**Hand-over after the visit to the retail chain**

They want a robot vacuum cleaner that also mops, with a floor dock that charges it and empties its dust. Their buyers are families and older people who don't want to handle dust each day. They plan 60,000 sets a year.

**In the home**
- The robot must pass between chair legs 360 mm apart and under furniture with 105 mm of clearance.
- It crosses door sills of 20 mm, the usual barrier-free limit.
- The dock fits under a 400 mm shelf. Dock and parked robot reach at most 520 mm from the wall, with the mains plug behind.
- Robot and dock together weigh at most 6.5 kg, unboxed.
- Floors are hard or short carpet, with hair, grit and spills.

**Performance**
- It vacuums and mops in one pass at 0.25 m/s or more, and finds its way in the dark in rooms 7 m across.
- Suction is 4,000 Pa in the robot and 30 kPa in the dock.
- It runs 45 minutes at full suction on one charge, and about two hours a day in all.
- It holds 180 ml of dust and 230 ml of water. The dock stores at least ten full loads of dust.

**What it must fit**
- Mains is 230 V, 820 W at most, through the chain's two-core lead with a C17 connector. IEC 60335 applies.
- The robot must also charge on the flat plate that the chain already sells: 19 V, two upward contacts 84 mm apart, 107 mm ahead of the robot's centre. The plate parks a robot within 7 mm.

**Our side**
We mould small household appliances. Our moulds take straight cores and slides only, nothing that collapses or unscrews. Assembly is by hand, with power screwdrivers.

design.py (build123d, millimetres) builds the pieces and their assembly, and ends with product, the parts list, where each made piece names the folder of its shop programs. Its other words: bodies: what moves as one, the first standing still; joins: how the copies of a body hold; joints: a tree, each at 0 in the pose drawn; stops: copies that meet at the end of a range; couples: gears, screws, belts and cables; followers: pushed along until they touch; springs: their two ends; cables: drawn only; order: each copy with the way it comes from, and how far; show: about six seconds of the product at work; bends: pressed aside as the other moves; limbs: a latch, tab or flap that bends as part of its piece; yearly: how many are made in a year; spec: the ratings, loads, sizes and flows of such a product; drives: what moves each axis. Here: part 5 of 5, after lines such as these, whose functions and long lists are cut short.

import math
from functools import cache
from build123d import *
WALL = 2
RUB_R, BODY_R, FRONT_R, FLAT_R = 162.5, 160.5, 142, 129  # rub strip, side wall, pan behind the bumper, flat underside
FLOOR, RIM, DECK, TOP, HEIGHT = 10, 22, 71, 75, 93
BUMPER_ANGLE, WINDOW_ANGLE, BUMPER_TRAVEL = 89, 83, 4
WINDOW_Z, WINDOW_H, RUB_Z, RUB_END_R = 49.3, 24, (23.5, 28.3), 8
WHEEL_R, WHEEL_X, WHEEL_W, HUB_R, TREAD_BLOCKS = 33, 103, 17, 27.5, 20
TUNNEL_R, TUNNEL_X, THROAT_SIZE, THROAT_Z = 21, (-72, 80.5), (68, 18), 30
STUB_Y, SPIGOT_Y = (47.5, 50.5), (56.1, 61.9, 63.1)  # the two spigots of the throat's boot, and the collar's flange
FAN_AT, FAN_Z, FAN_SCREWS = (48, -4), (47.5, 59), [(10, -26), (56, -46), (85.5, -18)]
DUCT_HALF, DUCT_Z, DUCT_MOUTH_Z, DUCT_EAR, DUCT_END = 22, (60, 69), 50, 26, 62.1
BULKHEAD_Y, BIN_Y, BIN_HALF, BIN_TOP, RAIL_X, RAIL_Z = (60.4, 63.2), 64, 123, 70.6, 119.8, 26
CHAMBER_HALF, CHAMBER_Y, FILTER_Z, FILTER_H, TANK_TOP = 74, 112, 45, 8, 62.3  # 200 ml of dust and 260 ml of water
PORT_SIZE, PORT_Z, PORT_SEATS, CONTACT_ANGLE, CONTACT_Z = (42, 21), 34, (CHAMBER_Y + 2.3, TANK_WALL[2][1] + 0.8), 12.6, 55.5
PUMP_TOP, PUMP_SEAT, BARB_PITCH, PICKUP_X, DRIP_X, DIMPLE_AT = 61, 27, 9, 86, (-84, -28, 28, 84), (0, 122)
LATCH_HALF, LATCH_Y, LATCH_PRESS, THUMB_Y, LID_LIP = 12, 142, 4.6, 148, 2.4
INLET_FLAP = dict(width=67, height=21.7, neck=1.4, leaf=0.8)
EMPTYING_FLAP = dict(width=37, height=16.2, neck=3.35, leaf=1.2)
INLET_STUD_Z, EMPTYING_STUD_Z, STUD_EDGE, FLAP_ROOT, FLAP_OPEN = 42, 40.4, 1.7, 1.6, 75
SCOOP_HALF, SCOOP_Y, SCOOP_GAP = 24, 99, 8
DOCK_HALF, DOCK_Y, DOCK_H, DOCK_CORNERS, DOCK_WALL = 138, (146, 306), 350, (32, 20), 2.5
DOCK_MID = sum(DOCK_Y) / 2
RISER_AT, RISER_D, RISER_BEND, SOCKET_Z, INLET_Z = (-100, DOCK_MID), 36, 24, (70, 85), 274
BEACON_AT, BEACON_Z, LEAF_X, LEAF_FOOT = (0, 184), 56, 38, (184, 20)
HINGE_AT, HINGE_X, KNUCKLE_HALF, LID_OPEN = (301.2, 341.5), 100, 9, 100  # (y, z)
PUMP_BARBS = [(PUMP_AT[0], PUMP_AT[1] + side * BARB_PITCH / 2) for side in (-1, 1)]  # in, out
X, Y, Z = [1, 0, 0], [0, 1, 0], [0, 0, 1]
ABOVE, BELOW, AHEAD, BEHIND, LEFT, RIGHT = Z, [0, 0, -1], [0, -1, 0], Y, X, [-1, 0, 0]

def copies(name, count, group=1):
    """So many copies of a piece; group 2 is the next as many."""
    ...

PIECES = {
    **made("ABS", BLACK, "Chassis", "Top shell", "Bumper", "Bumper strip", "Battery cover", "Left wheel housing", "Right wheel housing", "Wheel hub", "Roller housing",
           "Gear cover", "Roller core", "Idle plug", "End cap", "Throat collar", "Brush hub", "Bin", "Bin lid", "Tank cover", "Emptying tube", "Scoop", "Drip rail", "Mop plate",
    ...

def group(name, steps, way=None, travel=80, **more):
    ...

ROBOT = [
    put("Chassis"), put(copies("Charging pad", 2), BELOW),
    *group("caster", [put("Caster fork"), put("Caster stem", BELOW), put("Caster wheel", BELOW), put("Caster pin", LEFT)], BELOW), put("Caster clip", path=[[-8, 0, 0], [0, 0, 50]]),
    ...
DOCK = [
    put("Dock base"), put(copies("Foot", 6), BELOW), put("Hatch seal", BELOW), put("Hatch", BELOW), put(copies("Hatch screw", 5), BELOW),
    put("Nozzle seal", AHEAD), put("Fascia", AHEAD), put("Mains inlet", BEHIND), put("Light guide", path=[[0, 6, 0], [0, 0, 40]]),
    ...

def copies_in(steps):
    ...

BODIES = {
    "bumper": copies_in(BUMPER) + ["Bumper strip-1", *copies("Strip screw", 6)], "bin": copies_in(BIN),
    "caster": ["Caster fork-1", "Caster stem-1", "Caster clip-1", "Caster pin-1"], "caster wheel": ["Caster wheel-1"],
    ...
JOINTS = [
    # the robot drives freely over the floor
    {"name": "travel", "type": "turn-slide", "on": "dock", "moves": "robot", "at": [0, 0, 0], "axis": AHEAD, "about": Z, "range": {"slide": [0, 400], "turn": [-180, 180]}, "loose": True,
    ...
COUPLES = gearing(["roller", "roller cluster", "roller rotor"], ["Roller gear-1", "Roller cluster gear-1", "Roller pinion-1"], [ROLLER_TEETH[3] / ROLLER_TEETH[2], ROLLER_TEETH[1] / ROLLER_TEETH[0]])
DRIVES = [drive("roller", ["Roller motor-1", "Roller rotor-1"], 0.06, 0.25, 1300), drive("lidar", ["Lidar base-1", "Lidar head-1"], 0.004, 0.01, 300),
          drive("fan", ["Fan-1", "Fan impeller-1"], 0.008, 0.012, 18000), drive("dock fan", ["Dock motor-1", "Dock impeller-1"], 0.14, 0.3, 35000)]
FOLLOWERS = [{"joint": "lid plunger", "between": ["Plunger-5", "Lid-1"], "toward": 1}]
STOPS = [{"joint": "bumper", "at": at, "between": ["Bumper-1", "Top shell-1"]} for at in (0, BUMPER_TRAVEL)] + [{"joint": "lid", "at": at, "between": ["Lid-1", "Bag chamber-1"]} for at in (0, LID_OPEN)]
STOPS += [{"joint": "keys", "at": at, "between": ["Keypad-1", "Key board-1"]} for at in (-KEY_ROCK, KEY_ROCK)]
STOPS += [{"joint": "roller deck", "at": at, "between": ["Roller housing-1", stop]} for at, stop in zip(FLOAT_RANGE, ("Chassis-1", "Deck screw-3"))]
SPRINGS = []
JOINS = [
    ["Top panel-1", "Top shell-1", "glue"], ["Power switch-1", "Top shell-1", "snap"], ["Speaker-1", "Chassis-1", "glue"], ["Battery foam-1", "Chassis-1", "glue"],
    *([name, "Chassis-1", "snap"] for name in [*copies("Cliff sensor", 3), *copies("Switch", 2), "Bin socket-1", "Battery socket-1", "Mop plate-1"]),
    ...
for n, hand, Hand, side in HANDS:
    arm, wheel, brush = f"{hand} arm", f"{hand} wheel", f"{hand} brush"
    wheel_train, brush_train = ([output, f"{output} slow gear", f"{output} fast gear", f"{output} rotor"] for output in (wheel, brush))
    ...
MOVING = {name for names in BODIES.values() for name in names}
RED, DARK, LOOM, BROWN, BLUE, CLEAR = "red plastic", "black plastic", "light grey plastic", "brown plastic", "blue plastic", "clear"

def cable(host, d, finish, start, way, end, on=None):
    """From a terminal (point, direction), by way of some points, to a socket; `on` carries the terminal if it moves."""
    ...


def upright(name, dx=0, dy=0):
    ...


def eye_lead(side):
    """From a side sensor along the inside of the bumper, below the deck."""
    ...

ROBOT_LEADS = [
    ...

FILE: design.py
    (1.6, LOOM, ((144.6, -36, 29), ABOVE), [(145, -47, 49), (73, -95, 64)], upright("left cliff")),  # left cliff
    (1, RED, ((76, -113.5, 30), ABOVE), [], upright("left bump", dx=0.6)),  # left bump +
    (1, RED, ((112.5, -32.6, 65), BEHIND), [(109, -28.5, 65), (100, -29, 65), (93, -45, 65), (80, -82, 66), (56, -99, 60)], upright("left wheel", dy=-2.9)),  # left lift +
    (1, DARK, ((70, -113.5, 30), ABOVE), [(65, -118, 47)], upright("left bump", dx=-0.6)),  # left bump -
    (1, DARK, ((106.3, -33.4, 65), RIGHT), [(99, -38, 65), (94, -50, 65), (81, -83.5, 66), (56, -101, 60)], upright("left wheel", dy=-4.1)),  # left lift -
    (1.4, RED, ((42, -99, 12.3), ABOVE), [(55, -118, 44), (49, -115, 58)], upright("pads", dy=2)),  # left pad
    (1.4, LOOM, *eye_lead(1), upright("eyes", dx=2.5), "bumper"),  # left eye
    (1.2, RED, ((-78.5, -48, 49.1), ABOVE), [(-57, -79, 63)], upright("right wheel", dy=4.2), "right arm"),  # right wheel +
    (1.2, DARK, ((-78.5, -50, 49.3), ABOVE), [(-60, -77, 65)], upright("right wheel", dy=3), "right arm"),  # right wheel -
    (1.8, LOOM, ((-78.5, -54, 49.7), ABOVE), [(-58, -83, 63)], upright("right wheel", dy=0.5), "right arm"),  # right wheel encoder
    (1.2, RED, ((-63.3, -82.2, 59.5), AHEAD), [], upright("right brush", dy=-0.7)),  # right brush +
    (1.2, DARK, ((-57.1, -59, 59.5), LEFT), [(-48, -61, 60)], upright("right brush", dy=0.7)),  # right brush -
    (1.6, LOOM, ((-144.6, -36, 29), ABOVE), [(-138, -56, 59), (-82, -89, 65)], upright("right cliff")),  # right cliff
    (1, RED, ((-70, -113.5, 30), ABOVE), [(-62, -121, 49)], upright("right bump", dx=0.6)),  # right bump +
    (1, RED, ((-112.5, -32.6, 65), BEHIND), [(-109, -28.5, 65), (-100, -29, 65), (-93, -45, 65), (-80, -82, 66), (-56, -99, 60)], upright("right wheel", dy=-2.9)),  # right lift +
    (1, DARK, ((-76, -113.5, 30), ABOVE), [(-44, -127, 55)], upright("right bump", dx=-0.6)),  # right bump -
    (1, DARK, ((-106.3, -33.4, 65), LEFT), [(-99, -38, 65), (-94, -50, 65), (-81, -83.5, 66), (-56, -101, 60)], upright("right wheel", dy=-4.1)),  # right lift -
    (1.4, DARK, ((-42, -99, 12.3), ABOVE), [(2, -138, 45)], upright("pads")),  # right pad
    (1.4, LOOM, *eye_lead(-1), upright("eyes", dx=-2.5), "bumper"),  # right eye
    (1.4, LOOM, ((0, -153, WINDOW_Z), BEHIND), [(-6, -140, 54), (-16, -122, 62), (-6, -111, 64), (12, -115, 63), (21, -127, 57)], upright("eyes"), "bumper"),  # front eye
    (1.6, LOOM, ((0, -146.5, 29), ABOVE), [(-9, -143, 56)], upright("front cliff")),  # front cliff
    (1.8, RED, ((-142.8, 28.1, 45.5), ABOVE), [(-147, 14, 60), (-145, -3, 60), (-133, -63, 67), (-52, -98, 60), (-47, -100, 58)], upright("power", dy=2)),  # power +
    (1.8, DARK, ((-141.5, 33.9, 45.5), ABOVE), [(-150, 20, 61), (-146, -1, 55), (-134, -63, 65)], upright("power", dy=-2)),  # power -
    (1, RED, ((117, 52, 22), ABOVE), [(130, 21, 63), (129, -60, 62), (65, -93, 60)], upright("speaker")),  # speaker +
    (1, DARK, ((113, 52, 22), ABOVE), [(129, 33, 58), (129, -63, 62), (93, -85, 65)], upright("speaker", dx=-1.5)),  # speaker -
]
BIN_LEADS = [
    (3, CLEAR, ((*PUMP_BARBS[0], FLOOR + 3), ABOVE), [], ((*PUMP_BARBS[0], PUMP_SEAT - 3), ABOVE)),  # water from the tank
    (3, CLEAR, ((*PUMP_BARBS[1], PUMP_SEAT - 3), BELOW), [], ((*PUMP_BARBS[1], FLOOR + 3), BELOW)),  # water to the mop
    (1, RED, ((-100.5, 84, 49), RIGHT), [(-110, 81, 51)], ((-114.3, 70.1, 53), AHEAD)),  # pump +
    (1, DARK, ((-100.5, 81, 49), RIGHT), [(-108.5, 79, 51)], ((-112.3, 70.1, 53), AHEAD)),  # pump -
    (1.2, RED, ((22, 156, CONTACT_Z), AHEAD), [(14, 148, 53.5), (-15, 148, 53), (-46, 146.5, 53), (-100, 112, 55)], ((-102, 70.1, 55), AHEAD)),  # left rear pad
    (1.4, LOOM, ((8, 153.8, CONTACT_Z), (-1, -1, 0)), [(-4, 149, 58), (-44, 147, 59.5), (-102, 112, 59)], ((-110, 70.1, 58.5), AHEAD)),  # left rear eye
    (1.2, DARK, ((-47.5, 150.3, CONTACT_Z), (-1, -1, 0)), [(-68, 132, 51), (-98, 108, 52)], ((-105, 70.1, 55), AHEAD)),  # right rear pad
    (1.4, LOOM, ((-8, 153.8, CONTACT_Z), (-1, -1, 0)), [(-20, 149, 56), (-44, 147, 56.5), (-104, 112, 57)], ((-113, 70.1, 58.5), AHEAD)),  # right rear eye
]
DOCK_LEADS = [
    (2.4, BROWN, ((-13, 281, 30), AHEAD), [(-7, 260, 62)], ((22, 274, 49), BELOW)),  # live
    (2.4, BROWN, ((61, 236, 88), BELOW), [(61, 236, 66), (62, 228, 34), (74, 198, 20), (108, 204, 20), (119, 241, 30), (90, 259, 58), (56, 271, 62)], ((48, 274, 49), BELOW)),  # dock motor, live
    (1.4, RED, ((LEAF_X, 188, 20.4), ABOVE), [(28, 180, 102), (6, 178, 146), (-8, 170, 158)], upright("contacts", dx=-1)),  # left contact, +19 V
    (1.2, RED, ((-97, 185, 325.5), BELOW), [(-97, 185, 85), (-88, 184, 72), (-79, 183, 85), (-72, 168, 145), (-39, 164, 160)], upright("lid", dx=0.7)),  # lid +
    (2.4, BLUE, ((-27, 281, 30), AHEAD), [(-15, 264, 60)], ((18, 274, 49), BELOW)),  # neutral
    (2.4, BLUE, ((3, 236, 88), BELOW), [(3, 236, 66), (16, 238, 54), (50, 226, 32), (72, 194, 16), (112, 202, 16), (123, 242, 28), (91, 262, 62), (54, 273, 66)], ((44, 274, 49), BELOW)),  # dock motor, neutral
    (1.4, DARK, ((-LEAF_X, 188, 20.4), ABOVE), [(-17, 182, 152)], upright("contacts", dx=1)),  # right contact, return
    (1.2, DARK, ((-103, 185, 325.5), BELOW), [(-101, 185, 85), (-88, 184, 68), (-76, 183, 85), (-70, 167, 142), (-39, 164, 157)], upright("lid", dx=-0.7)),  # lid -
    (3, LOOM, ((72, 274, 49), ABOVE), [(88, 203, 142)], upright("supply")),  # supply
    (1.8, LOOM, ((8, 186, BEACON_Z + 1.6), ABOVE), [(14, 180, 100), (20, 178, 144), (15, 173.5, 156)], upright("beacon")),  # beacon
]
CABLES = [cable(host, *lead) for host, leads in (("robot", ROBOT_LEADS), ("bin", BIN_LEADS), ("dock", DOCK_LEADS)) for lead in leads]


def sweeping(distance, turn, seconds, spun, caster):
    roll, steer = math.degrees(distance / WHEEL_R), turn * WHEEL_X / WHEEL_R
    moves = {"travel.slide": distance, "travel.turn": turn, "left wheel": roll - steer, "right wheel": roll + steer, "caster": caster, "caster wheel": -2 * spun,
             "left brush": -spun, "right brush": spun, "roller": 2 * spun, "lidar": 1.5 * spun, "fan": 3 * spun}
    return {"move": moves, "seconds": seconds}


def swinging(name, size, y, z):
    """A flap's free part, below its studs."""
    half, root = size["width"] / 2 + 1, STUD_EDGE + 0.2
    return {"name": name.lower(), "of": f"{name}-1", "box": [[-half, -size["height"], -0.5], [half, -root, size["leaf"] + 1]], "at": [0, y + size["leaf"], z - root], "axis": X, "range": [0, FLAP_OPEN]}

product = {
    "name": "Robot vacuum and mop with self-emptying dock",
    "yearly": 60000,
    "pieces": PIECES,
    "bodies": {"dock": [n for n in copies_in(DOCK) if n not in MOVING], "robot": [n for n in copies_in(ROBOT) if n not in MOVING], **BODIES},
    "joins": JOINS, "joints": JOINTS, "couples": COUPLES, "followers": FOLLOWERS, "stops": STOPS, "springs": SPRINGS, "drives": DRIVES, "cables": CABLES,
    "bends": [["Nozzle seal-1", "Bin-1"], ["Throat boot-1", "Throat collar-1"], *([f"Contact leaf-{n}", f"Rear pad-{n}"] for n in (1, 2)),
              *([tuft, f"Tyre-{n}"] for n in (1, 2) for tuft in copies("Tuft", 3, n))],
    "limbs": [
        {"name": "bin latch", "of": "Bin lid-1", "box": [[-LATCH_HALF - 1, CHAMBER_Y + 3.5, TANK_TOP], [LATCH_HALF + 1, BODY_R, TOP]], "at": [0, CHAMBER_Y + 3.5, BIN_TOP - WALL], "axis": X,
         "range": [-LATCH_PRESS, 0]},
        swinging("Inlet flap", INLET_FLAP, BIN_Y + WALL + 1, INLET_STUD_Z), swinging("Emptying flap", EMPTYING_FLAP, PORT_SEATS[0], EMPTYING_STUD_Z),
    ],
    "order": [*group("dock", DOCK), *group("robot", ROBOT, AHEAD, 60)],
    "show": [sweeping(300, 0, 1.6, 600, 180), sweeping(300, 70, 1, 960, 270), {"move": {"bumper": BUMPER_TRAVEL}, "seconds": 0.2}, {"move": {"bumper": 0}, "seconds": 0.2},
             sweeping(300, 0, 0.9, 1320, 90), sweeping(0, 0, 1.4, 1800, 0), {"move": {"dock fan": 3600, "emptying flap": 55}, "light": True, "seconds": 0.7},
             {"move": {"lid": LID_OPEN, "emptying flap": 0}, "seconds": 1}],
    "spec": {"size": [2 * RUB_R, None, DOCK_H], "grams": 5800, "volts": 230, "watts": 820, "run_hours": 2,
             "flows": [{"of": "air", "bar": 0.04, "in": [0, STUB_Y[1], THROAT_Z], "out": [FAN_AT[0], FAN_AT[1], DUCT_Z[0] + 3], "open": {"inlet flap": FLAP_OPEN}, "bore": 6},
                       {"of": "air", "bar": 0.3, "in": [0, SCOOP_Y - 8, PORT_Z], "out": [0, DOCK_MID, INLET_Z], "open": {"emptying flap": FLAP_OPEN}, "bore": 8}]},
}
